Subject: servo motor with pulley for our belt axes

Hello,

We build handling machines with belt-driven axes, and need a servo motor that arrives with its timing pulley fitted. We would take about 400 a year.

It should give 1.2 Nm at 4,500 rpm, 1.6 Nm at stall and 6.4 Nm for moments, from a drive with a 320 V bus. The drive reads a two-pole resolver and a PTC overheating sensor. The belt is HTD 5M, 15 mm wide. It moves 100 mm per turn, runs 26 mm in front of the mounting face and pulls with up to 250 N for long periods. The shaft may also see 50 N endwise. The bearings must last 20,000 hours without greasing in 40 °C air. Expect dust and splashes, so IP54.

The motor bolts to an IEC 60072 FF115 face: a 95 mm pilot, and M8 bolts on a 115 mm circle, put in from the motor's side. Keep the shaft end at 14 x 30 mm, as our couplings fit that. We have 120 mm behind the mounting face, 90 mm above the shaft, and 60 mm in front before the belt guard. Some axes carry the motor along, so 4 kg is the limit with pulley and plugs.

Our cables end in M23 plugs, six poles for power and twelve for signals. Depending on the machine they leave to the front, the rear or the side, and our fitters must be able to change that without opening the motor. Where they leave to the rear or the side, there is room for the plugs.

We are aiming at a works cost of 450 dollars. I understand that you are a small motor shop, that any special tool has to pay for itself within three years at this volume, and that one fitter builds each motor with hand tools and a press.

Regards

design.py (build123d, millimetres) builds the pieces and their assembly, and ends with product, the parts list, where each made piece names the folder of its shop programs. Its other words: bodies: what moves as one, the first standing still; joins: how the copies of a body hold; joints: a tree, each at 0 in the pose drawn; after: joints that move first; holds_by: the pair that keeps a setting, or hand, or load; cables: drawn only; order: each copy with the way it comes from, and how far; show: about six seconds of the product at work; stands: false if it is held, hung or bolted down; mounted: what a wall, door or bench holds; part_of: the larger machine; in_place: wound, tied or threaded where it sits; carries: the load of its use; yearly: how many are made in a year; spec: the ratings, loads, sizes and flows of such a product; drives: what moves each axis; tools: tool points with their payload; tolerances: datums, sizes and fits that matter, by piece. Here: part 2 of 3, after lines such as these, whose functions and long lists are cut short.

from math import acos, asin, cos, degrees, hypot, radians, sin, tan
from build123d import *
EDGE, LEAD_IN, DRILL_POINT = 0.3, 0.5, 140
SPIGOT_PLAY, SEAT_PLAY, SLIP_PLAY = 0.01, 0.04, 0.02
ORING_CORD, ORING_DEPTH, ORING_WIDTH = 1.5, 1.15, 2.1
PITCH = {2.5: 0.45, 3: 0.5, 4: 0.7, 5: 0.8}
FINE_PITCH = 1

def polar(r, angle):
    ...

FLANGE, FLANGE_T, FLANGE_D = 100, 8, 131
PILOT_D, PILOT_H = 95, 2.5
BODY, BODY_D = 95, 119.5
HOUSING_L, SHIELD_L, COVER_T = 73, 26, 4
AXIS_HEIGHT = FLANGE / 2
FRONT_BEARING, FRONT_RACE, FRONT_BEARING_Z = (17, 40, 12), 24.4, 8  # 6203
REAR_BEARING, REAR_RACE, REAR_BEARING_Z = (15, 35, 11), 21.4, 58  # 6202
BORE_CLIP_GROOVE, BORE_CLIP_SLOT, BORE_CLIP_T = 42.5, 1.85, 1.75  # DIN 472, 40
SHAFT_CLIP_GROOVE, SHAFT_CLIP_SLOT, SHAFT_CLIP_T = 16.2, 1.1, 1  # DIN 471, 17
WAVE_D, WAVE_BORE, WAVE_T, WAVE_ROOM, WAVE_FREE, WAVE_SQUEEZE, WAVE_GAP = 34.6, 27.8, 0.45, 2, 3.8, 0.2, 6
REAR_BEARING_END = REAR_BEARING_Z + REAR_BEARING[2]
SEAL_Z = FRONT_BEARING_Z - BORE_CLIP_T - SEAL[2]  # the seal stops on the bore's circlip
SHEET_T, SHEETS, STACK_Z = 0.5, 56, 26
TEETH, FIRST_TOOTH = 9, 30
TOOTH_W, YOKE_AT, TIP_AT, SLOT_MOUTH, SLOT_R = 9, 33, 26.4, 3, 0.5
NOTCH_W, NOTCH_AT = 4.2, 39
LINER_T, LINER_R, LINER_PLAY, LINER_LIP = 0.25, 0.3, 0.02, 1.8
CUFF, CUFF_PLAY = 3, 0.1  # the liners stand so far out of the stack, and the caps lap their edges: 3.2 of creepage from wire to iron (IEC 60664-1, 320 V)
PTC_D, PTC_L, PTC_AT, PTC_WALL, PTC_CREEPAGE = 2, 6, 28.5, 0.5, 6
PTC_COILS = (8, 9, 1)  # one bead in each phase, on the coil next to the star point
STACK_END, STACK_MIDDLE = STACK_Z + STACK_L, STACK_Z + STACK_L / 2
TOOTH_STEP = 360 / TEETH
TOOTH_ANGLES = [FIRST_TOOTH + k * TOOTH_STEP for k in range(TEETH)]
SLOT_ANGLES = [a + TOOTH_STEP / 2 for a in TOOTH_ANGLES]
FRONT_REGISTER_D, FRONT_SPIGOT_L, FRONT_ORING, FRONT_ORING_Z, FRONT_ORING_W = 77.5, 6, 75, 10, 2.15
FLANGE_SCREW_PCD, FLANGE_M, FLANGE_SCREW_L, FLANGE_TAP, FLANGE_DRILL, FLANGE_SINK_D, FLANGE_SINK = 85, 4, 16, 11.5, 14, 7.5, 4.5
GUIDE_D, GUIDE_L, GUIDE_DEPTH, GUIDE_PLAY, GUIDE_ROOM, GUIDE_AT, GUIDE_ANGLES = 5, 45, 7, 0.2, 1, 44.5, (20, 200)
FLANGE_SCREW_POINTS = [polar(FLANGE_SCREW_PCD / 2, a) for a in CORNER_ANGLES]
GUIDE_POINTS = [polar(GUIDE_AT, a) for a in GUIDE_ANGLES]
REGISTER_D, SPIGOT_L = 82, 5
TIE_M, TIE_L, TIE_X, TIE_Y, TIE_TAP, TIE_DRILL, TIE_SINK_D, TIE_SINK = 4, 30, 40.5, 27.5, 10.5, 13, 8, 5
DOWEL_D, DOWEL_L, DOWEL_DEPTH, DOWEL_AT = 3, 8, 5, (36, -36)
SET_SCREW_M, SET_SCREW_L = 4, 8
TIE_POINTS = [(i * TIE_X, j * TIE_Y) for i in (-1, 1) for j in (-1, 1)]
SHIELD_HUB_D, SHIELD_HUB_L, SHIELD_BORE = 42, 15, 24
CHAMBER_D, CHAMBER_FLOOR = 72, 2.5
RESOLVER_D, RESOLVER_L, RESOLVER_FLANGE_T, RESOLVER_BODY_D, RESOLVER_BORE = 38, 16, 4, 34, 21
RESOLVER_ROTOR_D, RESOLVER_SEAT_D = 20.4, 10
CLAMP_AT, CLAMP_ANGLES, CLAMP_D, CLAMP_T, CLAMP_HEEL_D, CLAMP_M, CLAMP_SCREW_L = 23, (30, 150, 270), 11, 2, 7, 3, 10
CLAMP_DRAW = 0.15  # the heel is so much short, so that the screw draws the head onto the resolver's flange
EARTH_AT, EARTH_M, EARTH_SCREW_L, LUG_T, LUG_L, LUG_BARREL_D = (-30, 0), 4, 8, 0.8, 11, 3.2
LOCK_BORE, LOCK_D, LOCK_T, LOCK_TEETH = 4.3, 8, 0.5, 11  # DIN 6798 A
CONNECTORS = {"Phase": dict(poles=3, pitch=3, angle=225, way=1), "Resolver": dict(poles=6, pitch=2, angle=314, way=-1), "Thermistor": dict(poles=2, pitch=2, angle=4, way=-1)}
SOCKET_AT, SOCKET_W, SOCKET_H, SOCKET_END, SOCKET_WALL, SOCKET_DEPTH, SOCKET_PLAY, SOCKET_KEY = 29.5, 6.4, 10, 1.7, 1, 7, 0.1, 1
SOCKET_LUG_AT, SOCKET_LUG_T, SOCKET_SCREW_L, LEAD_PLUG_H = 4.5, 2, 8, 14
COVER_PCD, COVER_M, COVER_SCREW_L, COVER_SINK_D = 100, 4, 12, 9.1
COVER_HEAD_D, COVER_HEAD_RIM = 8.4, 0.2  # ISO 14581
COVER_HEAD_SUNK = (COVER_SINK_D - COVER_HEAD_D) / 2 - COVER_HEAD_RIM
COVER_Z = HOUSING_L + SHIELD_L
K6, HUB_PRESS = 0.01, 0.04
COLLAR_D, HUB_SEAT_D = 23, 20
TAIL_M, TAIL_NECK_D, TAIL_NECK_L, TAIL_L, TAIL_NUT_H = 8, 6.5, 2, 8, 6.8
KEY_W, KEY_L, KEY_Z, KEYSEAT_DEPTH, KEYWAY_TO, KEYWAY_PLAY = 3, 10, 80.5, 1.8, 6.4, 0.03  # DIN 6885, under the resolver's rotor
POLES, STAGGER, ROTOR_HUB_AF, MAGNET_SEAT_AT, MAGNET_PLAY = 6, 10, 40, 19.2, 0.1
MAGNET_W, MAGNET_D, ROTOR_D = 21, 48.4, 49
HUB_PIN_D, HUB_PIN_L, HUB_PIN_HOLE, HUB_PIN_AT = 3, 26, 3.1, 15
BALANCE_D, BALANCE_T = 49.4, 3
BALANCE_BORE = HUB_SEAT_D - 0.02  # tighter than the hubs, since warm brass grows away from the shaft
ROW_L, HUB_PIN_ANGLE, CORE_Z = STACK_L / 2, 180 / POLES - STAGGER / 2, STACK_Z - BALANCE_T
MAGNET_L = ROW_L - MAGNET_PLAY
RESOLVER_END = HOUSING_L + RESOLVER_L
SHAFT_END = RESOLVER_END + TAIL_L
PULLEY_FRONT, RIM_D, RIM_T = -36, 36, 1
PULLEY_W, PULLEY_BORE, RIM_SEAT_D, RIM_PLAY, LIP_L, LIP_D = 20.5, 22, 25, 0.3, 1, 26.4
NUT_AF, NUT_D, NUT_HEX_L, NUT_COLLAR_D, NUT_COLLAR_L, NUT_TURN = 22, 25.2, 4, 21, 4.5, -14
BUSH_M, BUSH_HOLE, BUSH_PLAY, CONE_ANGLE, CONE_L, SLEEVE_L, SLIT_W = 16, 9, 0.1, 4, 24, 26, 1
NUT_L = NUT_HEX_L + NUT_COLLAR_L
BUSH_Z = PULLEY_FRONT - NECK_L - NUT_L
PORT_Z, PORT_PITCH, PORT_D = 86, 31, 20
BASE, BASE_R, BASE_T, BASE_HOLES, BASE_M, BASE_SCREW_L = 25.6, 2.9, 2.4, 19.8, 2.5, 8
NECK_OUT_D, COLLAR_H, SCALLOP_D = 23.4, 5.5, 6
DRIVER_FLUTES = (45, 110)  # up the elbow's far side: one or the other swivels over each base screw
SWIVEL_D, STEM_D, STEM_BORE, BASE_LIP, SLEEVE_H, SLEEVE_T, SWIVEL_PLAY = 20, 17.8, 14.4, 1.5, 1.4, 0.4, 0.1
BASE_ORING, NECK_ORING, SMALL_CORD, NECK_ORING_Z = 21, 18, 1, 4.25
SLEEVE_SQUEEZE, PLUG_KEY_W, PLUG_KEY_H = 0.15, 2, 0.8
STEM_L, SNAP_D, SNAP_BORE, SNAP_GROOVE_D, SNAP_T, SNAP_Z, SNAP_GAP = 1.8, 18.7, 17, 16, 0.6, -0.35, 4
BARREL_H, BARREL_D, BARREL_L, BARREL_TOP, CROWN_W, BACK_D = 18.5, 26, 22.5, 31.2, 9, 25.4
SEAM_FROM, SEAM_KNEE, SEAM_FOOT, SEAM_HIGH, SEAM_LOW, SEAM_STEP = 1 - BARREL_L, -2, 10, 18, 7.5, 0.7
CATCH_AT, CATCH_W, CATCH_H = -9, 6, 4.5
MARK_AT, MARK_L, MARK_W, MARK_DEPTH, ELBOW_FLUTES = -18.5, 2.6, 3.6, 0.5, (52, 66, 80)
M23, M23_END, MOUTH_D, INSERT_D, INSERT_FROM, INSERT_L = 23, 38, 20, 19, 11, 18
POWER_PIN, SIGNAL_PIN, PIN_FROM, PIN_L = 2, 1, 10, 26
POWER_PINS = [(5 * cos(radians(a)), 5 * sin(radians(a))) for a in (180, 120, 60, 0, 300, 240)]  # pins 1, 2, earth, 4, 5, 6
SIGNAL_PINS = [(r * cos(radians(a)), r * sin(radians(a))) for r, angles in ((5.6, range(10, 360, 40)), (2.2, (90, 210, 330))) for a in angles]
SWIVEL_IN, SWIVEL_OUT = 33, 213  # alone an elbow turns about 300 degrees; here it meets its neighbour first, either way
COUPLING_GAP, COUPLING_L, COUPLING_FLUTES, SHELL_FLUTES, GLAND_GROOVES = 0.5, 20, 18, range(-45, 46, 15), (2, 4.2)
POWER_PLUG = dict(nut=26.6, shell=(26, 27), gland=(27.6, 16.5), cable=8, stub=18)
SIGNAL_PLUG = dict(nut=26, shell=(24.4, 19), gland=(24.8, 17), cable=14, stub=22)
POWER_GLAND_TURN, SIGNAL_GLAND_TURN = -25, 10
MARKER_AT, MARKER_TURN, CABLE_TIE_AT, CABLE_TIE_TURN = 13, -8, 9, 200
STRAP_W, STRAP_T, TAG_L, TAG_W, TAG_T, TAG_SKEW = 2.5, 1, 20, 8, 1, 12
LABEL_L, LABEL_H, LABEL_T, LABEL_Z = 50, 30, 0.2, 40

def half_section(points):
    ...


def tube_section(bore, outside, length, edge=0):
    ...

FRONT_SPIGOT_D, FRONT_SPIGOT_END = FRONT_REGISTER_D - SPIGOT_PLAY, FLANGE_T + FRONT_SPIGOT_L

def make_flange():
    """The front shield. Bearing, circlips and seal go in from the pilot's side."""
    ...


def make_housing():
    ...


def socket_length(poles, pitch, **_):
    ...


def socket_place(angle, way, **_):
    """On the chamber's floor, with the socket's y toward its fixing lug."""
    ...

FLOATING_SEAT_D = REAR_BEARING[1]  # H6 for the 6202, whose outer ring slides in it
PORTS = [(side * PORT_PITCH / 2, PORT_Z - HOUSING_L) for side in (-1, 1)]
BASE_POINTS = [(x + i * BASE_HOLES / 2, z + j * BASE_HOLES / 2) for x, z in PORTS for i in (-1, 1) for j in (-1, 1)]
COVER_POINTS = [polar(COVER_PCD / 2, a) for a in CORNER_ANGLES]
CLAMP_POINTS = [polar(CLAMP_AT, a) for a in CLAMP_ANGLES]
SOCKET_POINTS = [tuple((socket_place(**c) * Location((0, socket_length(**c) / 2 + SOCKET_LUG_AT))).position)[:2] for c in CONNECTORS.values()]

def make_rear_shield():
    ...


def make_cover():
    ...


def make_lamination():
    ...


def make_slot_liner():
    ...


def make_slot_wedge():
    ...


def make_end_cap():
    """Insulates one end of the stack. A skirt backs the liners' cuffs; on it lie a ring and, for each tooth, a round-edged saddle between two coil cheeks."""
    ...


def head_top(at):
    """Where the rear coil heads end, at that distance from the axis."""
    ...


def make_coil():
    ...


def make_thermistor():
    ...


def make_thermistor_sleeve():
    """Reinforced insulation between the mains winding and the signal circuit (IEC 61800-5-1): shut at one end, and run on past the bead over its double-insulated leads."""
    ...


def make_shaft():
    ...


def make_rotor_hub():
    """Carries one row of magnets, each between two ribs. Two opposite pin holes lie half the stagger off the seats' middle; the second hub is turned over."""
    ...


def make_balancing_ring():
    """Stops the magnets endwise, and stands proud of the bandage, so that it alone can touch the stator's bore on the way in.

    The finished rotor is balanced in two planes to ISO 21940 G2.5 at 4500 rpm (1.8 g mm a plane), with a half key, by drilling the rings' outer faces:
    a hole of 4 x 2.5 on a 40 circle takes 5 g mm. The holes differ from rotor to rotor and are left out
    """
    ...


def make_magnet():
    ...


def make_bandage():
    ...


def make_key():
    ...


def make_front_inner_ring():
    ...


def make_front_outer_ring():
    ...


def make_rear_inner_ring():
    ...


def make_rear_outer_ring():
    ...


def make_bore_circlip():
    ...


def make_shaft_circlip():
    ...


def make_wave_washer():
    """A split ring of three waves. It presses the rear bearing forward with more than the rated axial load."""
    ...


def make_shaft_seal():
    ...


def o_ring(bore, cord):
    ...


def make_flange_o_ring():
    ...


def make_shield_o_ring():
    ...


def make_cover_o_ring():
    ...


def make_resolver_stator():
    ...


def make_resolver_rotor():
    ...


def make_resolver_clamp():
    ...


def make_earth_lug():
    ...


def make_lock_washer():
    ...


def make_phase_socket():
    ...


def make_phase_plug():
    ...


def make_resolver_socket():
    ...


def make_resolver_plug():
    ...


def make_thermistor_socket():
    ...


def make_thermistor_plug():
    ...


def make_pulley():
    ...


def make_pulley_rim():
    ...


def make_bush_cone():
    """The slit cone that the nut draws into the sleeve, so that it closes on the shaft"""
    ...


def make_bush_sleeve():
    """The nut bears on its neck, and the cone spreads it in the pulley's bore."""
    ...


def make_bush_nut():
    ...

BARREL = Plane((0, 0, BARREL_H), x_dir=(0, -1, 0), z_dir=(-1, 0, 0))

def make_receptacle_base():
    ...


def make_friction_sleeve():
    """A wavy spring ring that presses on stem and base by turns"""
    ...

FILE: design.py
def elbow(diameter, half):
    """The elbow is two die castings that meet at a slanted seam: half is Mode.INTERSECT for the neck, Mode.SUBTRACT for the shell."""
    with BuildPart() as seam:
        with BuildSketch(Plane.XZ):
            Polygon((SEAM_FROM, -BASE), (BASE, -BASE), (BASE, SEAM_LOW), (SEAM_FOOT, SEAM_LOW), (SEAM_KNEE, SEAM_HIGH), (SEAM_FROM, SEAM_HIGH), align=None)
        extrude(amount=BASE, both=True)
    back, crown = diameter - BARREL_D + BACK_D, BARREL_TOP - BARREL_H
    shoulder, sleeve_top, journal = COLLAR_H + SWIVEL_PLAY / 2, BASE_LIP + SLEEVE_H + SWIVEL_PLAY, SWIVEL_D - SWIVEL_PLAY
    # the neck, scalloped like the base, and below it the stem with the grooves for O-ring and snap ring
    with BuildPart() as neck:
        revolve(half_section([(0, -STEM_L), (STEM_D, -STEM_L, EDGE), (STEM_D, sleeve_top), (journal, sleeve_top, EDGE), (journal, shoulder), (NECK_OUT_D, shoulder), (NECK_OUT_D, BARREL_H), (0, BARREL_H)]), Axis.Z)
        for bottom, z, width in ((SWIVEL_D - 1.6 * SMALL_CORD, NECK_ORING_Z, 1.4 * SMALL_CORD), (SNAP_GROOVE_D, SNAP_Z, SNAP_T + SWIVEL_PLAY)):
            revolve(half_section([(bottom, z - width / 2), (BASE, z - width / 2), (BASE, z + width / 2), (bottom, z + width / 2)]), Axis.Z, mode=Mode.SUBTRACT)
        with GridLocations(BASE_HOLES, BASE_HOLES, 2, 2):
            Hole(SCALLOP_D / 2)
    with BuildPart() as casting:
        with BuildSketch(BARREL.offset(-back / 2)):
            Circle(diameter / 2)
            Polygon((9.3, 9), (CROWN_W / 2, crown), (-CROWN_W / 2, crown), (-9.3, 9), align=None)
            with Locations([polar(diameter / 2 + 2.7, 90 + side * a) for side in (-1, 1) for a in ELBOW_FLUTES]):
                Circle(3, mode=Mode.SUBTRACT)
            with Locations((0, crown)):
                Rectangle(BARREL_D, BARREL_D, align=(Align.CENTER, Align.MIN), mode=Mode.SUBTRACT)
        extrude(amount=back / 2 - SEAM_FROM)
        # the barrel ends on the upright cylinder of the neck
        with BuildSketch():
            Circle(back / 2)
            Polygon((4, 0.45 * back), (-3, diameter / 2 + 0.2), (-M23_END, diameter / 2 + 0.2), (-M23_END, -diameter / 2 - 0.2), (-3, -diameter / 2 - 0.2), (4, -0.45 * back), align=None)
        extrude(amount=BARREL_TOP + 1, mode=Mode.INTERSECT)
        add(neck.part)
        # catch between the halves, ring and thread for the plug, and the recess in the crown
        with BuildSketch(Plane.XY.offset(SEAM_HIGH - CATCH_H)):
            with Locations((CATCH_AT, 0)):
                RectangleRounded(CATCH_W, BARREL_D + 0.4, 1)
        extrude(amount=CATCH_H - 0.2)
        for d, end in ((BACK_D - 0.6, BARREL_L), (M23, M23_END)):
            with BuildSketch(BARREL.offset(INSERT_FROM)):
                Circle(d / 2)
            extrude(amount=end - INSERT_FROM)
        with Locations((MARK_AT, 0, BARREL_TOP)):
            Box(MARK_L, MARK_W, 2 * MARK_DEPTH, mode=Mode.SUBTRACT)
        # flutes that let a base screw and its driver pass
        with Locations([polar(hypot(BASE_HOLES, BASE_HOLES) / 2, a) for a in DRIVER_FLUTES]):
            Hole(SCALLOP_D / 2)
        # room for the leads, the insert and the plug's nose
        Cylinder(STEM_BORE / 2, 2 * BARREL_H, mode=Mode.SUBTRACT)
        with Locations((0, 0, BARREL_H)):
            Sphere(INSERT_D / 2 - 0.1, mode=Mode.SUBTRACT)
        for d, start in ((INSERT_D - 0.8, 0), (INSERT_D, INSERT_FROM), (MOUTH_D, INSERT_FROM + INSERT_L)):
            with BuildSketch(BARREL.offset(start)):
                Circle(d / 2)
            extrude(amount=M23_END, mode=Mode.SUBTRACT)
        with BuildSketch(BARREL.offset(INSERT_FROM + INSERT_L)):
            with Locations((0, MOUTH_D / 2)):
                Rectangle(PLUG_KEY_W, 2 * PLUG_KEY_H)
        extrude(amount=M23_END - INSERT_FROM - INSERT_L - 1)
        add(seam.part, mode=half)
    return casting.part


def make_elbow_neck():
    return elbow(BARREL_D - SEAM_STEP, Mode.INTERSECT)


def make_elbow_shell():
    return elbow(BARREL_D, Mode.SUBTRACT)


def make_snap_ring():
    """Closes in its groove to pass the base's lip, springs open under it and keeps the elbow in"""
    with BuildPart() as ring:
        revolve(half_section([(SNAP_BORE, -SNAP_T / 2), (SNAP_D, -SNAP_T / 2, 0.4), (SNAP_D, SNAP_T / 2), (SNAP_BORE, SNAP_T / 2)]), Axis.Z)
        Box(SNAP_GAP, SNAP_D, 2 * SNAP_T, align=(Align.CENTER, Align.MIN, Align.CENTER), mode=Mode.SUBTRACT)
    return ring.part


def make_base_o_ring():
    return o_ring(BASE_ORING, SMALL_CORD)


def make_neck_o_ring():
    return o_ring(NECK_ORING, SMALL_CORD)


def insulator(d, length, pins, pin_d):
    with BuildPart() as insert:
        with BuildSketch():
            Circle(d / 2)
            with Locations(pins):
                Circle(pin_d / 2, mode=Mode.SUBTRACT)
        extrude(amount=length)
    return insert.part


def make_power_insert():
    return insulator(INSERT_D, INSERT_L, POWER_PINS, POWER_PIN + 1)


def make_signal_insert():
    return insulator(INSERT_D, INSERT_L, SIGNAL_PINS, SIGNAL_PIN + 1)


def contact(d):
    barrel = INSERT_FROM + INSERT_L - PIN_FROM
    with BuildPart() as pin:
        revolve(half_section([(0, 0), (d + 1, 0), (d + 1, barrel), (d, barrel), (d, PIN_L, EDGE), (0, PIN_L)]), Axis.Z)
    return pin.part


def make_power_pin():
    return contact(POWER_PIN)


def make_signal_pin():
    return contact(SIGNAL_PIN)


PLUG_NOSE = INSERT_FROM + INSERT_L - BARREL_L - COUPLING_GAP
PLUG_THREAD_L, PLUG_BORE, PLUG_TAIL_D, PLUG_TAIL_L, GLAND_SEAL_L = M23_END - BARREL_L - COUPLING_GAP, 17, 21, 9, 5


def coupling_nut(nut, **_):
    with BuildPart() as ring:
        revolve(half_section([(M23, 0), (nut, 0, 0.6), (nut, COUPLING_L, 0.6), (MOUTH_D, COUPLING_L), (MOUTH_D, COUPLING_L - 2), (M23, COUPLING_L - 2)]), Axis.Z)
        with BuildSketch():
            with PolarLocations(nut / 2 + 2.1, COUPLING_FLUTES):
                Circle(2.5)
        extrude(amount=COUPLING_L, mode=Mode.SUBTRACT)
    return ring.part


def plug_shell(shell, **_):
    d, end, nose = shell[0], COUPLING_L + shell[1], MOUTH_D - SWIVEL_PLAY
    with BuildPart() as sleeve:
        revolve(half_section([(PLUG_BORE, PLUG_NOSE), (nose, PLUG_NOSE, EDGE), (nose, PLUG_THREAD_L), (M23 - 0.6, PLUG_THREAD_L), (M23 - 0.6, COUPLING_L - 2), (nose, COUPLING_L - 2),
                              (nose, COUPLING_L + 0.2), (d, COUPLING_L + 0.2, LEAD_IN), (d, end, LEAD_IN), (PLUG_TAIL_D, end), (PLUG_TAIL_D, end + PLUG_TAIL_L), (PLUG_BORE, end + PLUG_TAIL_L)]), Axis.Z)
        with BuildSketch(Plane.XY.offset(PLUG_NOSE)):
            with Locations((0, MOUTH_D / 2)):
                Rectangle(PLUG_KEY_W + 2 * SWIVEL_PLAY, 2 * (PLUG_KEY_H + SWIVEL_PLAY))
        extrude(amount=PLUG_THREAD_L - PLUG_NOSE, mode=Mode.SUBTRACT)
        # grip flutes at the sides, spanner flats above and below
        with BuildSketch(Plane.XY.offset(COUPLING_L)):
            with Locations([polar(d / 2 + 1.7, middle + a) for middle in (0, 180) for a in SHELL_FLUTES]):
                Circle(2)
            with GridLocations(1, 2 * d - 2, 1, 2):
                Rectangle(d, d)
        extrude(amount=shell[1], mode=Mode.SUBTRACT)
    return sleeve.part


def gland_nut(gland, cable, **_):
    d, length = gland
    with BuildPart() as nut:
        Cylinder(d / 2, length, align=(Align.CENTER, Align.CENTER, Align.MIN))
        fillet(nut.edges().sort_by(Axis.Z)[-1], 2)
        chamfer(nut.edges().sort_by(Axis.Z)[0], LEAD_IN)
        with Locations([(0, 0, z) for z in GLAND_GROOVES]):
            Torus(d / 2 + 0.2, 0.7, mode=Mode.SUBTRACT)
        with BuildSketch(Plane.XY.offset(6)):
            with PolarLocations(d - 0.8, 2):
                Rectangle(d, d)
        extrude(amount=length, mode=Mode.SUBTRACT)
        revolve(half_section([(0, 0), (PLUG_TAIL_D, 0), (PLUG_TAIL_D, PLUG_TAIL_L + GLAND_SEAL_L), (cable + 1, PLUG_TAIL_L + GLAND_SEAL_L), (cable + 1, length), (0, length)]), Axis.Z, mode=Mode.SUBTRACT)
    return nut.part


def gland_seal(cable, **_):
    """The rubber ring that the gland nut squeezes onto the cable"""
    with BuildPart() as ring:
        revolve(tube_section(cable - 1.5, PLUG_TAIL_D, GLAND_SEAL_L), Axis.Z)
    return ring.part


def make_power_gland_seal():
    return gland_seal(**POWER_PLUG)


def make_signal_gland_seal():
    return gland_seal(**SIGNAL_PLUG)


def make_power_coupling_nut():
    return coupling_nut(**POWER_PLUG)


def make_signal_coupling_nut():
    return coupling_nut(**SIGNAL_PLUG)


def make_power_plug_shell():
    return plug_shell(**POWER_PLUG)


def make_signal_plug_shell():
    return plug_shell(**SIGNAL_PLUG)


def make_power_gland_nut():
    return gland_nut(**POWER_PLUG)


def make_signal_gland_nut():
    return gland_nut(**SIGNAL_PLUG)


def make_power_socket_insert():
    return insulator(PLUG_BORE, INSERT_L, POWER_PINS, POWER_PIN)


def make_signal_socket_insert():
    return insulator(PLUG_BORE, INSERT_L, SIGNAL_PINS, SIGNAL_PIN)


def cable_stub(shell, gland, cable, stub, **_):
    length = COUPLING_L + shell[1] + gland[1] + stub - PLUG_NOSE - INSERT_L
    with BuildPart() as sheath:
        revolve(half_section([(0, 0), (cable, 0), (cable, length, LEAD_IN), (0, length)]), Axis.Z)
    return sheath.part


def make_power_cable_stub():
    return cable_stub(**POWER_PLUG)


def make_signal_cable_stub():
    return cable_stub(**SIGNAL_PLUG)


def cable_tie(cable, tag=False):
    with BuildPart() as tie:
        Cylinder(cable / 2 + STRAP_T, STRAP_W)
        with Locations((cable / 2 + 2, 0)):
            Box(4, 4.5, 4.5)
        fillet(tie.edges().filter_by(GeomType.LINE).filter_by_position(Axis.X, cable / 2 + 3.9, cable), 0.8)
        if tag:
            with BuildSketch(Plane.YZ.offset(cable / 2 + STRAP_T / 2)):
                with Locations((TAG_W / 2 + 2, 2)):
                    RectangleRounded(TAG_W, TAG_L, 1, rotation=TAG_SKEW)
            extrude(amount=TAG_T)
        Cylinder(cable / 2, STRAP_W, mode=Mode.SUBTRACT)
    return tie.part


def make_marker_tie():
    return cable_tie(POWER_PLUG["cable"], tag=True)


def make_cable_tie():
    return cable_tie(SIGNAL_PLUG["cable"])


def make_rating_label():
    with BuildPart() as label:
        with BuildSketch():
            RectangleRounded(LABEL_L, LABEL_H, 2)
        extrude(amount=LABEL_T)
    return label.part


# ---------------------------------------------------------------- standard screws

def screw(m, length, head, socket=None, lobes=None):
    """head: its outline from the bearing face up; socket: a hexagon's (across flats, depth); lobes: a hexalobular's (across the points, depth); with neither, a cross recess."""
    top = head[-1][1]
    across, depth = socket or lobes or (m, 0.45 * m)
    with BuildPart() as fastener:
        revolve(half_section([(0, -length), (m, -length, 0.12 * m), *head, (0, top)]), Axis.Z)
        with BuildSketch(Plane.XY.offset(top)):
            if socket:
                RegularPolygon(across / 2, 6, major_radius=False)
            elif lobes:
                Circle(across / 2)
                with PolarLocations(0.54 * across, 6):
                    Circle(0.18 * across, mode=Mode.SUBTRACT)
            else:
                Rectangle(across, 0.22 * across)
                Rectangle(0.22 * across, across)
        extrude(amount=-depth, mode=Mode.SUBTRACT)
    return fastener.part


def cap_screw(m, length):
    """ISO 4762"""
    head, socket = {3: ([(5.5, 0), (5.5, 2.7), (5, 3)], (2.5, 1.65)), 4: ([(7, 0), (7, 3.6), (6.3, 4)], (3, 2.2))}[m]
    return screw(m, length, [(m, 0), *head], socket)


def make_tie_screw():
    return cap_screw(TIE_M, TIE_L)


def make_flange_screw():
    return cap_screw(FLANGE_M, FLANGE_SCREW_L)


def make_clamp_screw():
    return cap_screw(CLAMP_M, CLAMP_SCREW_L)


def make_socket_screw():
    return cap_screw(CLAMP_M, SOCKET_SCREW_L)


COVER_HEAD_H = COVER_HEAD_RIM + (COVER_HEAD_D - COVER_M) / 2


def make_cover_screw():
    return screw(COVER_M, COVER_SCREW_L, [(COVER_M, -COVER_HEAD_H), (COVER_HEAD_D, -COVER_HEAD_RIM), (COVER_HEAD_D, 0)], lobes=(3.95, 1.5))


def make_base_screw():
    return screw(BASE_M, BASE_SCREW_L, [(BASE_M, 0), (4.5, 0), (4.5, 1.5), (3.8, 1.85)], lobes=(2.4, 0.9))


def make_earth_screw():
    return screw(EARTH_M, EARTH_SCREW_L, [(EARTH_M, 0), (8, 0), (8, 1.7), (7, 2.6), (4.9, 3.1)])


def make_set_screw():
    return screw(SET_SCREW_M, SET_SCREW_L, [(SET_SCREW_M, 0)], (2, 3.1))


def make_resolver_nut():
    with BuildPart() as nut:
        revolve(half_section([(TAIL_M, 0), (13, 0), (15, 0.8), (15, TAIL_NUT_H - 0.8), (13, TAIL_NUT_H), (TAIL_M, TAIL_NUT_H)]), Axis.Z)
        with BuildSketch():
            RegularPolygon(6.5, 6, major_radius=False)
        extrude(amount=TAIL_NUT_H, mode=Mode.INTERSECT)
    return nut.part


def parallel_pin(d, length):
    """ISO 2338"""
    with BuildPart() as pin:
        revolve(half_section([(0, 0), (d, 0, 0.1 * d), (d, length, 0.1 * d), (0, length)]), Axis.Z)
    return pin.part


def make_dowel():
    return parallel_pin(DOWEL_D, DOWEL_L)


def make_guide_pin():
    return parallel_pin(GUIDE_D, GUIDE_L)


def make_hub_pin():
    return parallel_pin(HUB_PIN_D, HUB_PIN_L)


# ---------------------------------------------------------------- places

MOTOR = Location(Plane.YZ) * Location((0, AXIS_HEIGHT, 0))
OVER = Rotation(180, 0, 0)
TOP = AXIS_HEIGHT + BODY / 2
POWER, SIGNAL = (Location((PORT_Z, x, TOP)) for x, _ in PORTS)


def at(z, turn=0, x=0, y=0):
    """On the motor's axis, z behind the flange face."""
    return MOTOR * Location((0, 0, z), (0, 0, turn)) * Location((x, y, 0))


def along(port, out, turn=0, x=0, y=0):
    """On a receptacle's barrel, so far out from its swivel axis."""
    return port * Location(BARREL) * Location((x, y, out), (0, 0, turn))


PLUG_AT = BARREL_L + COUPLING_GAP
POWER_GLAND, SIGNAL_GLAND = (PLUG_AT + COUPLING_L + plug["shell"][1] for plug in (POWER_PLUG, SIGNAL_PLUG))
POWER_END, SIGNAL_END = POWER_GLAND + POWER_PLUG["gland"][1], SIGNAL_GLAND + SIGNAL_PLUG["gland"][1]
MAGNET_PLACES = [(z, k * 360 / POLES + way * STAGGER / 2) for z, way in ((STACK_Z, 1), (STACK_END - MAGNET_L, -1)) for k in range(POLES)]
FLOOR_Z = HOUSING_L + CHAMBER_FLOOR
SOCKETS = {name: at(FLOOR_Z) * socket_place(**c) for name, c in CONNECTORS.items()}
PTC_Z = head_top(PTC_AT) + (PTC_D / 2 + PTC_WALL) / cos(radians(TOOTH_STEP / 2))
BEADS = [at(PTC_Z, TOOTH_ANGLES[k - 1], PTC_AT) * Rotation(-90, 0, 0) for k in PTC_COILS]

if __name__ == "__main__":
    lamination, liner, wedge, cap, coil, hub, magnet = make_lamination(), make_slot_liner(), make_slot_wedge(), make_end_cap(), make_coil(), make_rotor_hub(), make_magnet()
    base, neck, shell, sleeve, rim = make_receptacle_base(), make_elbow_neck(), make_elbow_shell(), make_friction_sleeve(), make_pulley_rim()
    assembly = Compound(children=[
        at(0) * make_housing(),  # Housing-1
        at(0) * make_flange(),  # Flange-1
        at(HOUSING_L) * make_rear_shield(),  # Rear shield-1
        at(COVER_Z) * make_cover(),  # Cover-1
        *[at(STACK_Z + k * SHEET_T) * lamination for k in range(SHEETS)],  # Lamination
        *[at(STACK_Z - CUFF, a) * liner for a in SLOT_ANGLES],  # Slot liner
        *[at(STACK_MIDDLE, a) * Location(Plane.YZ.offset(TIP_AT + LINER_PLAY + LINER_T)) * wedge for a in SLOT_ANGLES],  # Slot wedge
        at(STACK_Z, FIRST_TOOTH) * OVER * cap,  # End cap-1
        at(STACK_END, FIRST_TOOTH) * cap,  # End cap-2
        *[at(STACK_MIDDLE, a) * coil for a in TOOTH_ANGLES],  # Coil
        *[place * make_thermistor() for place in BEADS],  # Thermistor
        *[place * make_thermistor_sleeve() for place in BEADS],  # Thermistor sleeve
        at(STACK_MIDDLE, y=-NOTCH_AT - SET_SCREW_L) * Rotation(90, 0, 0) * make_set_screw(),  # Set screw-1
        at(0) * make_shaft(),  # Shaft-1
        at(KEY_Z, x=RESOLVER_SEAT_D / 2 - KEYSEAT_DEPTH) * make_key(),  # Key-1
        at(STACK_Z, -HUB_PIN_ANGLE) * hub,  # Rotor hub-1
        at(STACK_END, HUB_PIN_ANGLE) * OVER * hub,  # Rotor hub-2
        *[at(STACK_MIDDLE - HUB_PIN_L / 2, x=side * HUB_PIN_AT) * make_hub_pin() for side in (-1, 1)],  # Hub pin
        *[at(z) * make_balancing_ring() for z in (CORE_Z, STACK_END)],  # Balancing ring
        *[at(z, a) * magnet for z, a in MAGNET_PLACES],  # Magnet
        at(STACK_Z) * make_bandage(),  # Bandage-1
        at(FRONT_BEARING_Z) * make_front_inner_ring(),  # Front inner ring-1
        at(FRONT_BEARING_Z) * make_front_outer_ring(),  # Front outer ring-1
        at(REAR_BEARING_Z) * make_rear_inner_ring(),  # Rear inner ring-1
        at(REAR_BEARING_Z) * make_rear_outer_ring(),  # Rear outer ring-1
        at(FRONT_BEARING_Z - BORE_CLIP_T) * make_bore_circlip(),  # Bore circlip-1
        at(FRONT_BEARING_Z - SHAFT_CLIP_T) * make_shaft_circlip(),  # Shaft circlip-1
        at(REAR_BEARING_END + (WAVE_ROOM - WAVE_T) / 2) * make_wave_washer(),  # Wave washer-1
        at(SEAL_Z) * make_shaft_seal(),  # Shaft seal-1
        at(FRONT_ORING_Z + FRONT_ORING_W / 2) * make_flange_o_ring(),  # Flange O-ring-1
        *[at(FLANGE_T - GUIDE_DEPTH, 0, *p) * make_guide_pin() for p in GUIDE_POINTS],  # Guide pin
        *[at(FLANGE_SINK - PILOT_H, 0, *p) * OVER * make_flange_screw() for p in FLANGE_SCREW_POINTS],  # Flange screw
        at(HOUSING_L - ORING_DEPTH / 2) * make_shield_o_ring(),  # Shield O-ring-1
        at(COVER_Z - ORING_DEPTH / 2) * make_cover_o_ring(),  # Cover O-ring-1
        at(HOUSING_L - DOWEL_DEPTH, 0, *DOWEL_AT) * make_dowel(),  # Dowel-1
        *[at(COVER_Z - TIE_SINK, 0, *p) * make_tie_screw() for p in TIE_POINTS],  # Tie screw
        *[at(COVER_Z + COVER_T - COVER_HEAD_SUNK, 0, *p) * make_cover_screw() for p in COVER_POINTS],  # Cover screw
        at(HOUSING_L) * make_resolver_stator(),  # Resolver stator-1
        at(HOUSING_L) * make_resolver_rotor(),  # Resolver rotor-1
        at(RESOLVER_END) * make_resolver_nut(),  # Resolver nut-1
        *[at(FLOOR_Z + CLAMP_DRAW, 0, *p) * make_resolver_clamp() for p in CLAMP_POINTS],  # Resolver clamp
        *[at(HOUSING_L + RESOLVER_FLANGE_T + CLAMP_T, 0, *p) * make_clamp_screw() for p in CLAMP_POINTS],  # Clamp screw

        at(FLOOR_Z, 0, *EARTH_AT) * make_earth_lug(),  # Earth lug-1
        at(FLOOR_Z + LUG_T, 0, *EARTH_AT) * make_lock_washer(),  # Lock washer-1
        at(FLOOR_Z + LUG_T + LOCK_T, 0, *EARTH_AT) * make_earth_screw(),  # Earth screw-1
        SOCKETS["Phase"] * make_phase_socket(),  # Phase socket-1
        SOCKETS["Phase"] * make_phase_plug(),  # Phase plug-1
        SOCKETS["Resolver"] * make_resolver_socket(),  # Resolver socket-1
        SOCKETS["Resolver"] * make_resolver_plug(),  # Resolver plug-1
        SOCKETS["Thermistor"] * make_thermistor_socket(),  # Thermistor socket-1
        SOCKETS["Thermistor"] * make_thermistor_plug(),  # Thermistor plug-1
        *[at(FLOOR_Z + SOCKET_LUG_T, 0, *p) * make_socket_screw() for p in SOCKET_POINTS],  # Socket screw
        at(PULLEY_FRONT) * make_pulley(),  # Pulley-1
        *[at(z) * rim for z in (PULLEY_FRONT - RIM_T, PULLEY_FRONT + PULLEY_W)],  # Pulley rim
        at(BUSH_Z) * make_bush_cone(),  # Bush cone-1
        at(BUSH_Z) * make_bush_sleeve(),  # Bush sleeve-1
        at(BUSH_Z, NUT_TURN) * make_bush_nut(),  # Bush nut-1
        *[port * base for port in (POWER, SIGNAL)],  # Receptacle base
        *[port * Location((0, 0, 0.4 * SMALL_CORD)) * make_base_o_ring() for port in (POWER, SIGNAL)],  # Base O-ring
        *[Location((HOUSING_L + z, x, TOP + BASE_T)) * make_base_screw() for x, z in BASE_POINTS],  # Base screw
        *[port * Location((0, 0, BASE_LIP)) * sleeve for port in (POWER, SIGNAL)],  # Friction sleeve
        *[port * Location((0, 0, NECK_ORING_Z)) * make_neck_o_ring() for port in (POWER, SIGNAL)],  # Neck O-ring
        *[port * Location((0, 0, SNAP_Z)) * make_snap_ring() for port in (POWER, SIGNAL)],  # Snap ring
        *[port * neck for port in (POWER, SIGNAL)],  # Elbow neck
        *[port * shell for port in (POWER, SIGNAL)],  # Elbow shell
        along(POWER, INSERT_FROM) * make_power_insert(),  # Power insert-1
        along(SIGNAL, INSERT_FROM) * make_signal_insert(),  # Signal insert-1
        *[along(POWER, PIN_FROM, 0, *p) * make_power_pin() for p in POWER_PINS],  # Power pin
        *[along(SIGNAL, PIN_FROM, 0, *p) * make_signal_pin() for p in SIGNAL_PINS],  # Signal pin
        along(POWER, PLUG_AT) * make_power_coupling_nut(),  # Power coupling nut-1
        along(POWER, PLUG_AT) * make_power_plug_shell(),  # Power plug shell-1
        along(POWER, PLUG_AT + PLUG_NOSE) * make_power_socket_insert(),  # Power socket insert-1
        along(POWER, POWER_GLAND, POWER_GLAND_TURN) * make_power_gland_nut(),  # Power gland nut-1
        along(SIGNAL, PLUG_AT) * make_signal_coupling_nut(),  # Signal coupling nut-1
        along(SIGNAL, PLUG_AT) * make_signal_plug_shell(),  # Signal plug shell-1
        along(SIGNAL, PLUG_AT + PLUG_NOSE) * make_signal_socket_insert(),  # Signal socket insert-1
        along(SIGNAL, SIGNAL_GLAND, SIGNAL_GLAND_TURN) * make_signal_gland_nut(),  # Signal gland nut-1
        along(POWER, POWER_GLAND + PLUG_TAIL_L) * make_power_gland_seal(),  # Power gland seal-1
        along(SIGNAL, SIGNAL_GLAND + PLUG_TAIL_L) * make_signal_gland_seal(),  # Signal gland seal-1
        along(POWER, PLUG_AT + PLUG_NOSE + INSERT_L) * make_power_cable_stub(),  # Power cable stub-1
        along(SIGNAL, PLUG_AT + PLUG_NOSE + INSERT_L) * make_signal_cable_stub(),  # Signal cable stub-1
        along(POWER, POWER_END + MARKER_AT, MARKER_TURN) * make_marker_tie(),  # Marker tie-1
        along(SIGNAL, SIGNAL_END + CABLE_TIE_AT, CABLE_TIE_TURN) * make_cable_tie(),  # Cable tie-1
        Location((LABEL_Z, BODY / 2, AXIS_HEIGHT), (-90, 0, 0)) * make_rating_label(),  # Rating label-1
    ])


# ---------------------------------------------------------------- wiring

def point(body, place, x, y, z, way):
    """A point of a cable and its direction, given in the coordinates of that place."""
    here = (place * Location((x, y, z))).position
    return [body, list(here), list(((place * Location(Vector(x, y, z) + Vector(way))).position - here).normalized())]


def inside(r, angle, z, round_by=0, rise=0, out=0):
    """In the motor: the direction is so much round the axis, so much along it and so much away from it."""
    return point("frame", MOTOR, *polar(r, angle), z, Vector(*polar(round_by, angle + 90), rise) + Vector(*polar(out, angle)))


def round_the_axis(r, z, start, end):
    steps = max(1, round(abs(end - start) / 25))
    return [inside(r, start + (end - start) * k / steps, z, 1 if end > start else -1) for k in range(steps + 1)]


def lead(d, colour, *through):
    return {"d": d, "finish": colour + " plastic", "through": list(through)}


def jumper(start, end, r, colour):
    over = round_the_axis(r, JUMPER_Z, start + 20, end - 20) if end - start > TOOTH_STEP else [inside(r, (start + end) / 2, JUMPER_Z, 1)]
    return lead(THIN_LEAD, colour, inside(r, start + 4, head_top(r), 1, 0.5), *over, inside(r, end - 4, head_top(r), 1, -0.5))


def at_socket(name, pole):
    """The leads enter the end opposite the lug, one above the other."""
    c = CONNECTORS[name]
    return point("frame", SOCKETS[name], 0, -socket_length(**c) / 2, SOCKET_H - 1.5 - 0.6 * c["pitch"] * pole, (0, 1, 0))


def at_plug(name, pole):
    c = CONNECTORS[name]
    return point("frame", SOCKETS[name], 0, (pole - (c["poles"] - 1) / 2) * c["pitch"], LEAD_PLUG_H, (0, 0, 1))


def to_pin(body, port, pin):
    """Up the port and the elbow's neck, where it can twist, to the crimp barrel of its pin."""
    x, y = 0.6 * pin[1] + 1, -0.9 * pin[0]
    return [point("frame", port, x, y, -3, (0, 0, 1)), point(body, port, x, y, BARREL_H + pin[1] - 9.5, (0, 0, 1)), point(body, along(port, PIN_FROM), *pin, 0, (0, 0, 1))]


def phase_lead(pole, colour, start, window):
    """From the line end of a phase through the window, and over clamp and earth screw to the socket."""
    return lead(PHASE_LEAD, colour, *start, inside(LEAD_AT, window, FLOOR_Z, 0, 1), *round_the_axis(LEAD_AT, PHASE_Z - 2 * pole, window + 22, 185), at_socket("Phase", pole))


def power_pigtail(pole, colour, pin):
    """From the plug, round under the cover, to its elbow."""
    c, bend, away = CONNECTORS["Phase"], PIGTAIL_Z - FLOOR_Z - LEAD_PLUG_H, Vector(*polar(1, 250 - 12 * pole))
    level = point("frame", SOCKETS["Phase"], bend * away.X, (pole - 1) * c["pitch"] + bend * away.Y, LEAD_PLUG_H + bend, away)
    return lead(PHASE_LEAD, colour, at_plug("Phase", pole), level, *round_the_axis(27 - 2 * pole, PIGTAIL_Z, 190, 150), *to_pin("power elbow", POWER, pin))


def signal_pigtail(name, pole, colour, r, z, pin):
    start = (CONNECTORS[name]["angle"] + 22 + 180) % 360 - 180
    return lead(THIN_LEAD, colour, at_plug(name, pole), *round_the_axis(r, z, start, 36), *to_pin("signal elbow", SIGNAL, pin))


def from_bead(k, side):
    """One of the two leads of a thermistor, to the mouth of its sleeve."""
    return [point("frame", BEADS[k], side * THIN_LEAD / 2, 0, PTC_L / 2 + run, (0, 0, 1)) for run in (0, PTC_CREEPAGE)]


def backward(points):
    return [[body, place, [-v for v in way]] for body, place, way in points[::-1]]


def bead_link(k):
    """Joins two thermistors in series, inside the coil heads and away from the jumpers."""
    a = TOOTH_ANGLES[PTC_COILS[k] - 1]
    return lead(THIN_LEAD, "orange", *from_bead(k, 1), inside(27.5, a + 29, PTC_Z + 1.2, 0.5, 0, -1), *round_the_axis(22, PTC_Z, a + 44, a + 57),
                inside(26, a + 67, PTC_Z, 0, 0, 1), *backward(from_bead(k + 1, -1)))


def thermistor_lead(pole, start):
    """Through the window, and past a clamp to the socket."""
    return lead(THIN_LEAD, "orange", *start, inside(30 + pole, 62, FLOOR_Z - 2, 0, 1), *round_the_axis(31, FLOOR_Z + 5 - pole, 48, 28), at_socket("Thermistor", pole))


PHASE_LEAD, THIN_LEAD, LEAD_AT, JUMPER_Z, PHASE_Z, PIGTAIL_Z = 1.7, 0.8, 28, 66.5, 87.5, 96
RESOLVER_COLOURS = ("red", "black", "yellow", "blue", "white", "brown")
RESOLVER_PINS = (2, 1, 11, 12, 10, 7)  # cosine, sine, excitation
JUMPER_AT = {"black": 30.8, "brown": 31.6, "grey": 32.4}

# The servo drive (230 V, 320 V bus, 4 A) stands in a cabinet, with the mains fuse, the current limit, the I2t guard and the safe stop; the motor has no brake, fan or board.
# Power: U, V, W, 320 V, 2.7 A at stall and 11 A at the motor's peak (a 4 A drive stops at about 4 Nm), from the drive's output stage through the near plug,
# three 0.75 mm2 leads and the 13 A phase connector to the star winding.
# Earth: from the near plug's earth pin, unbroken, to a lug on bare metal in the rear shield, under a screw of its own with a serrated washer.
# Resolver: 7 V, 10 kHz, 50 mA from the drive through the far plug and the resolver connector; sine and cosine return to its resolver input on four more leads.
# Thermistors: 2.5 V, 1 mA from the drive's PTC input through the far plug and the thermistor connector to three beads in series, on double-insulated leads.
# Pins: near plug U 1, V 2, W 6 and earth, with the brake's 4 and 5 empty; far plug excitation 10 and 7, cosine 2 and 1, sine 11 and 12, thermistors 8 and 9
# The leads are sleeved and laced, and have a spare loop in the chamber for plugging and for turning the resolver; sleeves, lacing and loops are left out
CABLES = [
    phase_lead(0, "brown", [inside(LEAD_AT, 74, head_top(LEAD_AT), 0.5, 1)], 100),
    phase_lead(1, "grey", [inside(LEAD_AT, 110, head_top(LEAD_AT), 0, 1)], 110),
    phase_lead(2, "black", [inside(LEAD_AT, 146, head_top(LEAD_AT), -1, 0.6), inside(LEAD_AT, 128, JUMPER_Z, -1, 0.6)], 120),
    power_pigtail(0, "brown", POWER_PINS[0]), power_pigtail(1, "grey", POWER_PINS[1]), power_pigtail(2, "black", POWER_PINS[5]),
    lead(PHASE_LEAD, "green", point("frame", at(FLOOR_Z, 0, *EARTH_AT), 0, LUG_L, LUG_BARREL_D / 2, (0, 1, 0)),
         inside(33, 135, FLOOR_Z + 5, -1, 0.8), *to_pin("power elbow", POWER, POWER_PINS[2])),
    *[jumper(first + step, first + step + 120, JUMPER_AT[colour], colour) for first, colour in ((150, "black"), (70, "brown"), (110, "grey")) for step in (0, 120)],
    *[jumper(a, a + TOOTH_STEP, JUMPER_AT["brown"], "white") for a in (310, 350)],
    bead_link(0), bead_link(1),
    thermistor_lead(0, [*from_bead(0, -1), inside(26.5, 338, JUMPER_Z, 0.5, 0, -1), *round_the_axis(22.6, JUMPER_Z, 352, 402), inside(26, 57, JUMPER_Z, 0.6, 0.3, 1)]),
    thermistor_lead(1, [*from_bead(2, 1), inside(31, 56, JUMPER_Z - 0.5, 1, 1)]),
    *[signal_pigtail("Thermistor", k, "orange", 29 + k, PIGTAIL_Z - 2, pin) for k, pin in enumerate(SIGNAL_PINS[7:9])],
    *[lead(THIN_LEAD, colour, inside(RESOLVER_BODY_D / 2, 10, PORT_Z - k, -0.5, 0, 1), inside(22, 350, PORT_Z - 1 - k, -1, 0, 0.4), at_socket("Resolver", k)) for k, colour in enumerate(RESOLVER_COLOURS)],
    *[signal_pigtail("Resolver", k, colour, 27 - k, PIGTAIL_Z, SIGNAL_PINS[pin - 1]) for k, (colour, pin) in enumerate(zip(RESOLVER_COLOURS, RESOLVER_PINS))],
]


# ---------------------------------------------------------------- product

def copies(name, count, first=1):
    return [f"{name}-{k}" for k in range(first, first + count)]


def put(names, way, travel):
    return {"put": names if isinstance(names, list) else [names], "from": way, "travel": travel}


def thread(male, d, pitch, start, end):
    return {"male": male, "d": d, "pitch": pitch, "from": list(start), "to": list(end)}


def made(folder, material, finish, **more):
    return {"folder": folder, "material": material, "finish": finish, **more}


def bought(name, material, finish, **more):
    return {"bought": name, "material": material, "finish": finish, **more}


def skin(d, z):
    return [d / 2, 0, z]


def fit(place, size, **more):
    return {"at": place, "size": size, **more}


FRONT, REAR, ABOVE, BELOW = [-1, 0, 0], [1, 0, 0], [0, 0, 1], [0, 0, -1]
BLACK, ALUMINIUM, PROFILE_ALLOY, TURNING_STEEL = "#2b2b2d paint", "aluminium 6061-T6", "aluminium 6063-T6", "free-cutting steel 11SMnPb30"
MOTOR_BEARING = "2Z/C3, filled for life with polyurea grease for -30 to 160 C"
BUSH = "single-nut keyless clamping bush 14 x 22, 15 Nm"
RESOLVER = "brushless resolver, two-pole, 38 x 16, 7 V 10 kHz"
RECEPTACLE = "M23 angled swivel receptacle kit, base and snap-in elbow, flange 25.6, 630 V 20 A"
THERMISTOR = "triple PTC thermistor 150 C, DIN 44082, in polyester-aramid sleeves for reinforced insulation, 4 kV"
CONNECTOR_RATINGS = {"Phase": "600 V 13 A", "Resolver": "250 V 3 A", "Thermistor": "250 V 3 A"}
BELT_MIDDLE = [PULLEY_FRONT + PULLEY_W / 2, 0, AXIS_HEIGHT]
POWER_PLUG_NAME, SIGNAL_PLUG_NAME = "M23 power plug, 6 poles, 630 V 20 A", "M23 signal plug, 12 poles, 160 V 7 A"
BUSH_PARTS = ["Bush cone-1", "Bush sleeve-1", "Bush nut-1"]
SIDES = (("Power", 1, len(POWER_PINS)), ("Signal", 2, len(SIGNAL_PINS)))
COUPLING_THREAD = [thread(False, M23, FINE_PITCH, (0, 0, 0), (0, 0, PLUG_THREAD_L))]
RUN_OUT, PILOT_J6, HUB_SEAT_S6 = 0.03, [-0.009, 0.013], [-0.005, 0.008]  # limits on the sizes as drawn
FRONT_REGISTER, REAR_REGISTER = skin(FRONT_REGISTER_D, FRONT_SPIGOT_END), skin(REGISTER_D, HOUSING_L - SPIGOT_L / 2)
FRONT_SEAT, REAR_SPIGOT = skin(FRONT_BEARING[1], FRONT_BEARING_Z + FRONT_BEARING[2] / 2), skin(REGISTER_D - SPIGOT_PLAY, -SPIGOT_L / 2)
FRONT_LANDS = [skin(FRONT_SPIGOT_D, z) for z in (FRONT_ORING_Z - LEAD_IN, FRONT_ORING_Z + FRONT_ORING_W + LEAD_IN)]


def plug_parts(kind):
    return [f"{kind} {part}-1" for part in ("coupling nut", "plug shell", "socket insert", "gland nut", "gland seal")]


def elbow_parts(kind, k, pins):
    return [f"Elbow neck-{k}", f"Elbow shell-{k}", f"Neck O-ring-{k}", f"Snap ring-{k}", f"{kind} insert-1", *copies(f"{kind} pin", pins)]


product = {
    "name": "Servo motor 1.6 Nm with resolver and timing pulley",
    "yearly": 400,
    "pieces": {
        "Housing": made("housing", PROFILE_ALLOY, BLACK),
        "Flange": made("flange", ALUMINIUM, BLACK),
        "Rear shield": made("rear_shield", ALUMINIUM, BLACK),
        "Cover": made("cover", ALUMINIUM, BLACK),
        "Lamination": made("lamination", "electrical steel M400-50A", "steel"),
        "Slot liner": made("slot_liner", "PET", "white plastic"),
        "Slot wedge": made("slot_wedge", "PET", "white plastic"),
        "End cap": made("end_cap", "PPS-GF40", "#d8c9a3 plastic"),
        "Shaft": made("shaft", "steel C45", "steel", threads=[thread(True, TAIL_M, FINE_PITCH, (0, 0, RESOLVER_END), (0, 0, SHAFT_END))]),
        "Rotor hub": made("rotor_hub", TURNING_STEEL, "blackened steel"),
        "Balancing ring": made("balancing_ring", "brass C360", "brass"),
        "Resolver clamp": made("resolver_clamp", TURNING_STEEL, "zinc steel"),
        "Pulley": made("pulley", "mild steel S235", "nickel", set=True),
        "Pulley rim": made("pulley_rim", "steel DC01", "nickel"),
        "Bush cone": bought(BUSH, "steel C45", "nickel", threads=[thread(True, BUSH_M, FINE_PITCH, (0, 0, 0), (0, 0, NUT_L + 3))]),
        "Bush sleeve": bought(BUSH, "steel C45", "nickel"),
        "Bush nut": bought(BUSH, "steel C45", "nickel", threads=[thread(False, BUSH_M, FINE_PITCH, (0, 0, 0), (0, 0, NUT_L))]),
        "Coil": bought("enamelled copper winding wire 0.5, class F, 81 turns", "copper", "copper", grams=15),
        "Thermistor": bought(THERMISTOR, "silicone", "blue plastic"), "Thermistor sleeve": bought(THERMISTOR, "PET", "white plastic"),
        "Magnet": bought(f"NdFeB N38UH loaf magnet {MAGNET_W} x 14 x 5", "neodymium", "nickel", grams=9),
        "Bandage": bought("glass fibre banding tape with epoxy", "glass fibre", "#b9b077 plastic", grams=2.4),
        "Key": bought(f"parallel key DIN 6885 A {KEY_W}x{KEY_W}x{KEY_L}", "steel C45", "steel"),
        # Both bearings have shields that don't rub, C3 clearance for their tight inner rings, and a grease for hot running.
        "Front inner ring": {"bought": "BEARING 6203", "variant": MOTOR_BEARING}, "Front outer ring": {"bought": "BEARING 6203", "variant": MOTOR_BEARING},
        "Rear inner ring": {"bought": "BEARING 6202", "variant": MOTOR_BEARING}, "Rear outer ring": {"bought": "BEARING 6202", "variant": MOTOR_BEARING},
        "Bore circlip": bought("circlip DIN 472 40x1.75", "spring steel", "blackened steel", flexible=True),
        "Shaft circlip": bought("circlip DIN 471 17x1", "spring steel", "blackened steel", flexible=True),
        "Wave washer": bought(f"split wave spring for a {REAR_BEARING[1]} bore, {WAVE_T} thick, free height {WAVE_FREE}, 90 N at {WAVE_ROOM}", "spring steel", "blackened steel", flexible=True),
        # No oil reaches the seal: its lip is greased, and its hollow is half filled with the bearings' grease before it goes in.
        "Shaft seal": bought("radial shaft seal form A 16x40x7 FKM", "rubber FKM", "brown rubber", grams=10),
        "Shield O-ring": {"bought": f"ORING {REGISTER_D}x{ORING_CORD}"}, "Cover O-ring": {"bought": f"ORING {CHAMBER_D}x{ORING_CORD}"},
        "Flange O-ring": {"bought": f"ORING {FRONT_ORING}x{ORING_CORD}"}, "Base O-ring": {"bought": f"ORING {BASE_ORING}x{SMALL_CORD}"},
        "Dowel": {"bought": f"ISO2338 {DOWEL_D}x{DOWEL_L}"}, "Guide pin": {"bought": f"ISO2338 {GUIDE_D}x{GUIDE_L}"}, "Hub pin": {"bought": f"ISO2338 {HUB_PIN_D}x{HUB_PIN_L}"},
        "Set screw": {"bought": f"ISO4026 M{SET_SCREW_M}x{SET_SCREW_L}", "finish": "blackened steel"},
        "Tie screw": {"bought": f"ISO4762 M{TIE_M}x{TIE_L}"},
        "Flange screw": {"bought": f"ISO4762 M{FLANGE_M}x{FLANGE_SCREW_L}"},
        "Cover screw": bought(f"hexalobular countersunk screw ISO 14581 M{COVER_M}x{COVER_SCREW_L}", "bolt steel 23MnB4", BLACK,
                              threads=[thread(True, COVER_M, PITCH[COVER_M], (0, 0, -COVER_HEAD_H), (0, 0, -COVER_SCREW_L))]),
        "Socket screw": {"bought": f"ISO4762 M{CLAMP_M}x{SOCKET_SCREW_L}"},
        "Clamp screw": {"bought": f"ISO4762 M{CLAMP_M}x{CLAMP_SCREW_L}"},
        "Earth screw": {"bought": f"ISO7045 M{EARTH_M}x{EARTH_SCREW_L}"},
        "Base screw": bought(f"hexalobular cheese head screw ISO 14580 M{BASE_M}x{BASE_SCREW_L}", "bolt steel 23MnB4", BLACK,
                             threads=[thread(True, BASE_M, PITCH[BASE_M], (0, 0, 0), (0, 0, -BASE_SCREW_L))]),
        "Resolver nut": {"bought": f"ISO4032 M{TAIL_M}x{FINE_PITCH}"},
        "Resolver stator": bought(RESOLVER, "steel", "steel", grams=55), "Resolver rotor": bought(RESOLVER, "steel", "copper", grams=22),
        "Earth lug": bought("ring terminal DIN 46234 4-1", "copper", "tin", grams=0.7),
        "Lock washer": bought(f"serrated lock washer DIN 6798 A {LOCK_BORE}, captive on its screw", "spring steel", "zinc steel"),
        **{f"{name} {half}": bought(f"keyed latching wire {half} with crimp contacts, {c['poles']} poles, pitch {c['pitch']}, {CONNECTOR_RATINGS[name]}", "PA6-GF30 V0", "white plastic")
           for name, c in CONNECTORS.items() for half in ("socket", "plug")},
        "Receptacle base": bought(RECEPTACLE, "zinc", BLACK), "Elbow neck": bought(RECEPTACLE, "zinc", BLACK),
        "Elbow shell": bought(RECEPTACLE, "zinc", BLACK, threads=[thread(True, M23, FINE_PITCH, (-PLUG_AT, 0, BARREL_H), (-M23_END, 0, BARREL_H))]),
        "Friction sleeve": bought(RECEPTACLE, "spring steel", "steel", flexible=True), "Neck O-ring": bought(RECEPTACLE, "rubber FKM", "black rubber"),
        "Snap ring": bought(RECEPTACLE, "spring steel", "steel", flexible=True),
        "Power insert": bought(RECEPTACLE, "PA6-GF30 V0", "orange plastic"), "Signal insert": bought(RECEPTACLE, "PA6-GF30 V0", "green plastic"),
        "Power pin": bought(RECEPTACLE, "brass C360", "gold"), "Signal pin": bought(RECEPTACLE, "brass C360", "gold"),
        **{f"{kind} {part}": entry for kind, name in (("Power", POWER_PLUG_NAME), ("Signal", SIGNAL_PLUG_NAME)) for part, entry in (
            ("coupling nut", bought(name, "brass C360", "nickel", threads=COUPLING_THREAD)), ("plug shell", bought(name, "zinc", "nickel")),
            ("socket insert", bought(name, "PA6-GF30 V0", "grey plastic")), ("gland nut", bought(name, "zinc", "nickel")), ("gland seal", bought(name, "rubber NBR", "black rubber")))},
        "Power cable stub": bought("shielded servo cable 4 x 1", "PVC", "#232a48 plastic"), "Signal cable stub": bought("shielded resolver cable 4 x 2 x 0.25, taped", "PVC", "#232a48 plastic"),
        "Marker tie": bought(f"cable tie {STRAP_W} with marker tag {TAG_L} x {TAG_W}", "PA6", "white plastic", flexible=True),
        "Cable tie": bought("cable tie 2.5", "PA6", "white plastic", flexible=True),
        "Rating label": bought("self-adhesive polyester label 50 x 30", "PET", "#c8c8c8 plastic"),
    },
    "bodies": {
        "frame": ["Housing-1"],
        "rotor": ["Shaft-1", "Key-1", *copies("Rotor hub", 2), *copies("Hub pin", 2), *copies("Balancing ring", 2), *copies("Magnet", 2 * POLES), "Bandage-1",
                  "Front inner ring-1", "Rear inner ring-1", "Shaft circlip-1", "Resolver rotor-1", "Resolver nut-1", "Pulley-1", *copies("Pulley rim", 2), *BUSH_PARTS],
        "power elbow": [*elbow_parts(*SIDES[0]), *plug_parts("Power"), "Power cable stub-1", "Marker tie-1"],
        "signal elbow": [*elbow_parts(*SIDES[1]), *plug_parts("Signal"), "Signal cable stub-1", "Cable tie-1"],
    },
    "joins": [
        # The sheets are baked together by their varnish. The stack is centred on a mandrel while its epoxy cures hot, and the wound parts are impregnated.
        *[[f"Lamination-{k}", f"Lamination-{k + 1}", "glue"] for k in range(1, SHEETS)],
        *[[f"Lamination-{k}", "Housing-1", "glue"] for k in range(1, SHEETS + 1)],
        ["End cap-1", "Lamination-1", "glue"], ["End cap-2", f"Lamination-{SHEETS}", "glue"],
        *[[name, "End cap-2", "tie"] for name in copies("Coil", TEETH)],
        *[[f"Slot liner-{k}", f"Coil-{k}", "glue"] for k in range(1, TEETH + 1)],
        *[[f"Slot wedge-{k}", f"Slot liner-{k}", "glue"] for k in range(1, TEETH + 1)],
        *[[name, f"Coil-{k}", "glue"] for name, k in zip(copies("Thermistor sleeve", len(PTC_COILS)), PTC_COILS)],
        # Hubs and rings go on hot. Each hub holds 40 Nm or more by its H7/s6 fit, and has no key, which would unbalance it.
        *[[name, "Shaft-1", "press"] for name in (*copies("Rotor hub", 2), *copies("Balancing ring", 2), "Front inner ring-1", "Rear inner ring-1")],
        *[[pin, hub, "glue"] for pin in copies("Hub pin", 2) for hub in copies("Rotor hub", 2)],
        *[[name, f"Rotor hub-{k // POLES + 1}", "glue"] for k, name in enumerate(copies("Magnet", 2 * POLES))],
        *[["Bandage-1", name, "glue"] for name in copies("Magnet", 2 * POLES)],
        # Thread sealant shuts the set screw's hole; threadlocker holds the resolver's nut, tightened to 6 Nm, and its zero setting.
        # Flange, tie, socket, cover and base screws go in with a weak threadlocker too, which isn't listed
        ["Set screw-1", "Housing-1", "glue"], ["Resolver nut-1", "Shaft-1", "glue"],
        *[[name, "Rear shield-1", "glue"] for name in copies("Clamp screw", len(CLAMP_ANGLES))],
        *[[name, "Flange-1", "press"] for name in ("Shaft seal-1", *copies("Guide pin", 2))], ["Dowel-1", "Housing-1", "press"], ["Rating label-1", "Housing-1", "glue"],
        *[[f"{name} plug-1", f"{name} socket-1", "snap"] for name in CONNECTORS],
        *[["Pulley-1", name, "stake"] for name in copies("Pulley rim", 2)],
        # The bush clamps like a collet: its nut draws the self-locking cone into the sleeve, and no screw crosses the slits
        ["Bush cone-1", "Shaft-1", "clamp"], ["Bush sleeve-1", "Pulley-1", "clamp"],
        ["Power gland seal-1", "Power cable stub-1", "clamp"], ["Signal gland seal-1", "Signal cable stub-1", "clamp"],
        ["Marker tie-1", "Power cable stub-1", "tie"], ["Cable tie-1", "Signal cable stub-1", "tie"],
    ],
    # The registers carry both bearings in line with the stator, and keep the flange face square to the shaft (IEC 60072-1, normal class).
    # They are finished to a transition fit, and the screws draw them home.
    "tolerances": {
        "Housing": {"datums": [[0, FLANGE_SCREW_PCD / 2, FLANGE_T], FRONT_REGISTER], "features": [fit(FRONT_REGISTER, "H7"), fit(REAR_REGISTER, "H7", position=RUN_OUT)]},
        "Flange": {"datums": [[0, FLANGE_SCREW_PCD / 2, FLANGE_T], FRONT_LANDS[0]],
                   "features": [*[fit(land, "js7") for land in FRONT_LANDS], fit(FRONT_SEAT, "H6", position=RUN_OUT), fit(skin(PILOT_D, -PILOT_H / 2), PILOT_J6, position=RUN_OUT)]},
        "Rear shield": {"datums": [[0, (BODY + REGISTER_D) / 4, 0], REAR_SPIGOT],
                        "features": [fit(REAR_SPIGOT, "js7"), fit(skin(FLOATING_SEAT_D, -SHIELD_HUB_L / 2), "H6", position=RUN_OUT)]},
        "Shaft": {"features": [fit(skin(HUB_SEAT_D + HUB_PRESS, STACK_MIDDLE), HUB_SEAT_S6)]},
        "Balancing ring": {"features": [fit(skin(BALANCE_BORE, BALANCE_T / 2), "H7")]},
    },
    "joints": [
        {"name": "shaft", "type": "hinge", "on": "frame", "moves": "rotor", "at": [STACK_MIDDLE, 0, AXIS_HEIGHT], "axis": [1, 0, 0]},
        {"name": "power swivel", "type": "hinge", "on": "frame", "moves": "power elbow", "at": list(POWER.position), "axis": [0, 0, 1], "range": [-SWIVEL_IN, SWIVEL_OUT],
         "after": {"signal swivel": 90}, "holds_by": ["Friction sleeve-1", "Elbow neck-1"]},
        {"name": "signal swivel", "type": "hinge", "on": "frame", "moves": "signal elbow", "at": list(SIGNAL.position), "axis": [0, 0, -1], "range": [-SWIVEL_IN, SWIVEL_OUT],
         "after": {"power swivel": 90}, "holds_by": ["Friction sleeve-2", "Elbow neck-2"]},
    ],
    "drives": [{"joint": "shaft", "by": [f"Lamination-{SHEETS // 4}", "Magnet-1"], "rated": 1.2, "peak": 6.4, "speed": 4500 * 6, "brake": False}],
    "tools": [{"on": "Pulley-1", "at": BELT_MIDDLE, "payload_kg": 25}],
    "cables": CABLES,
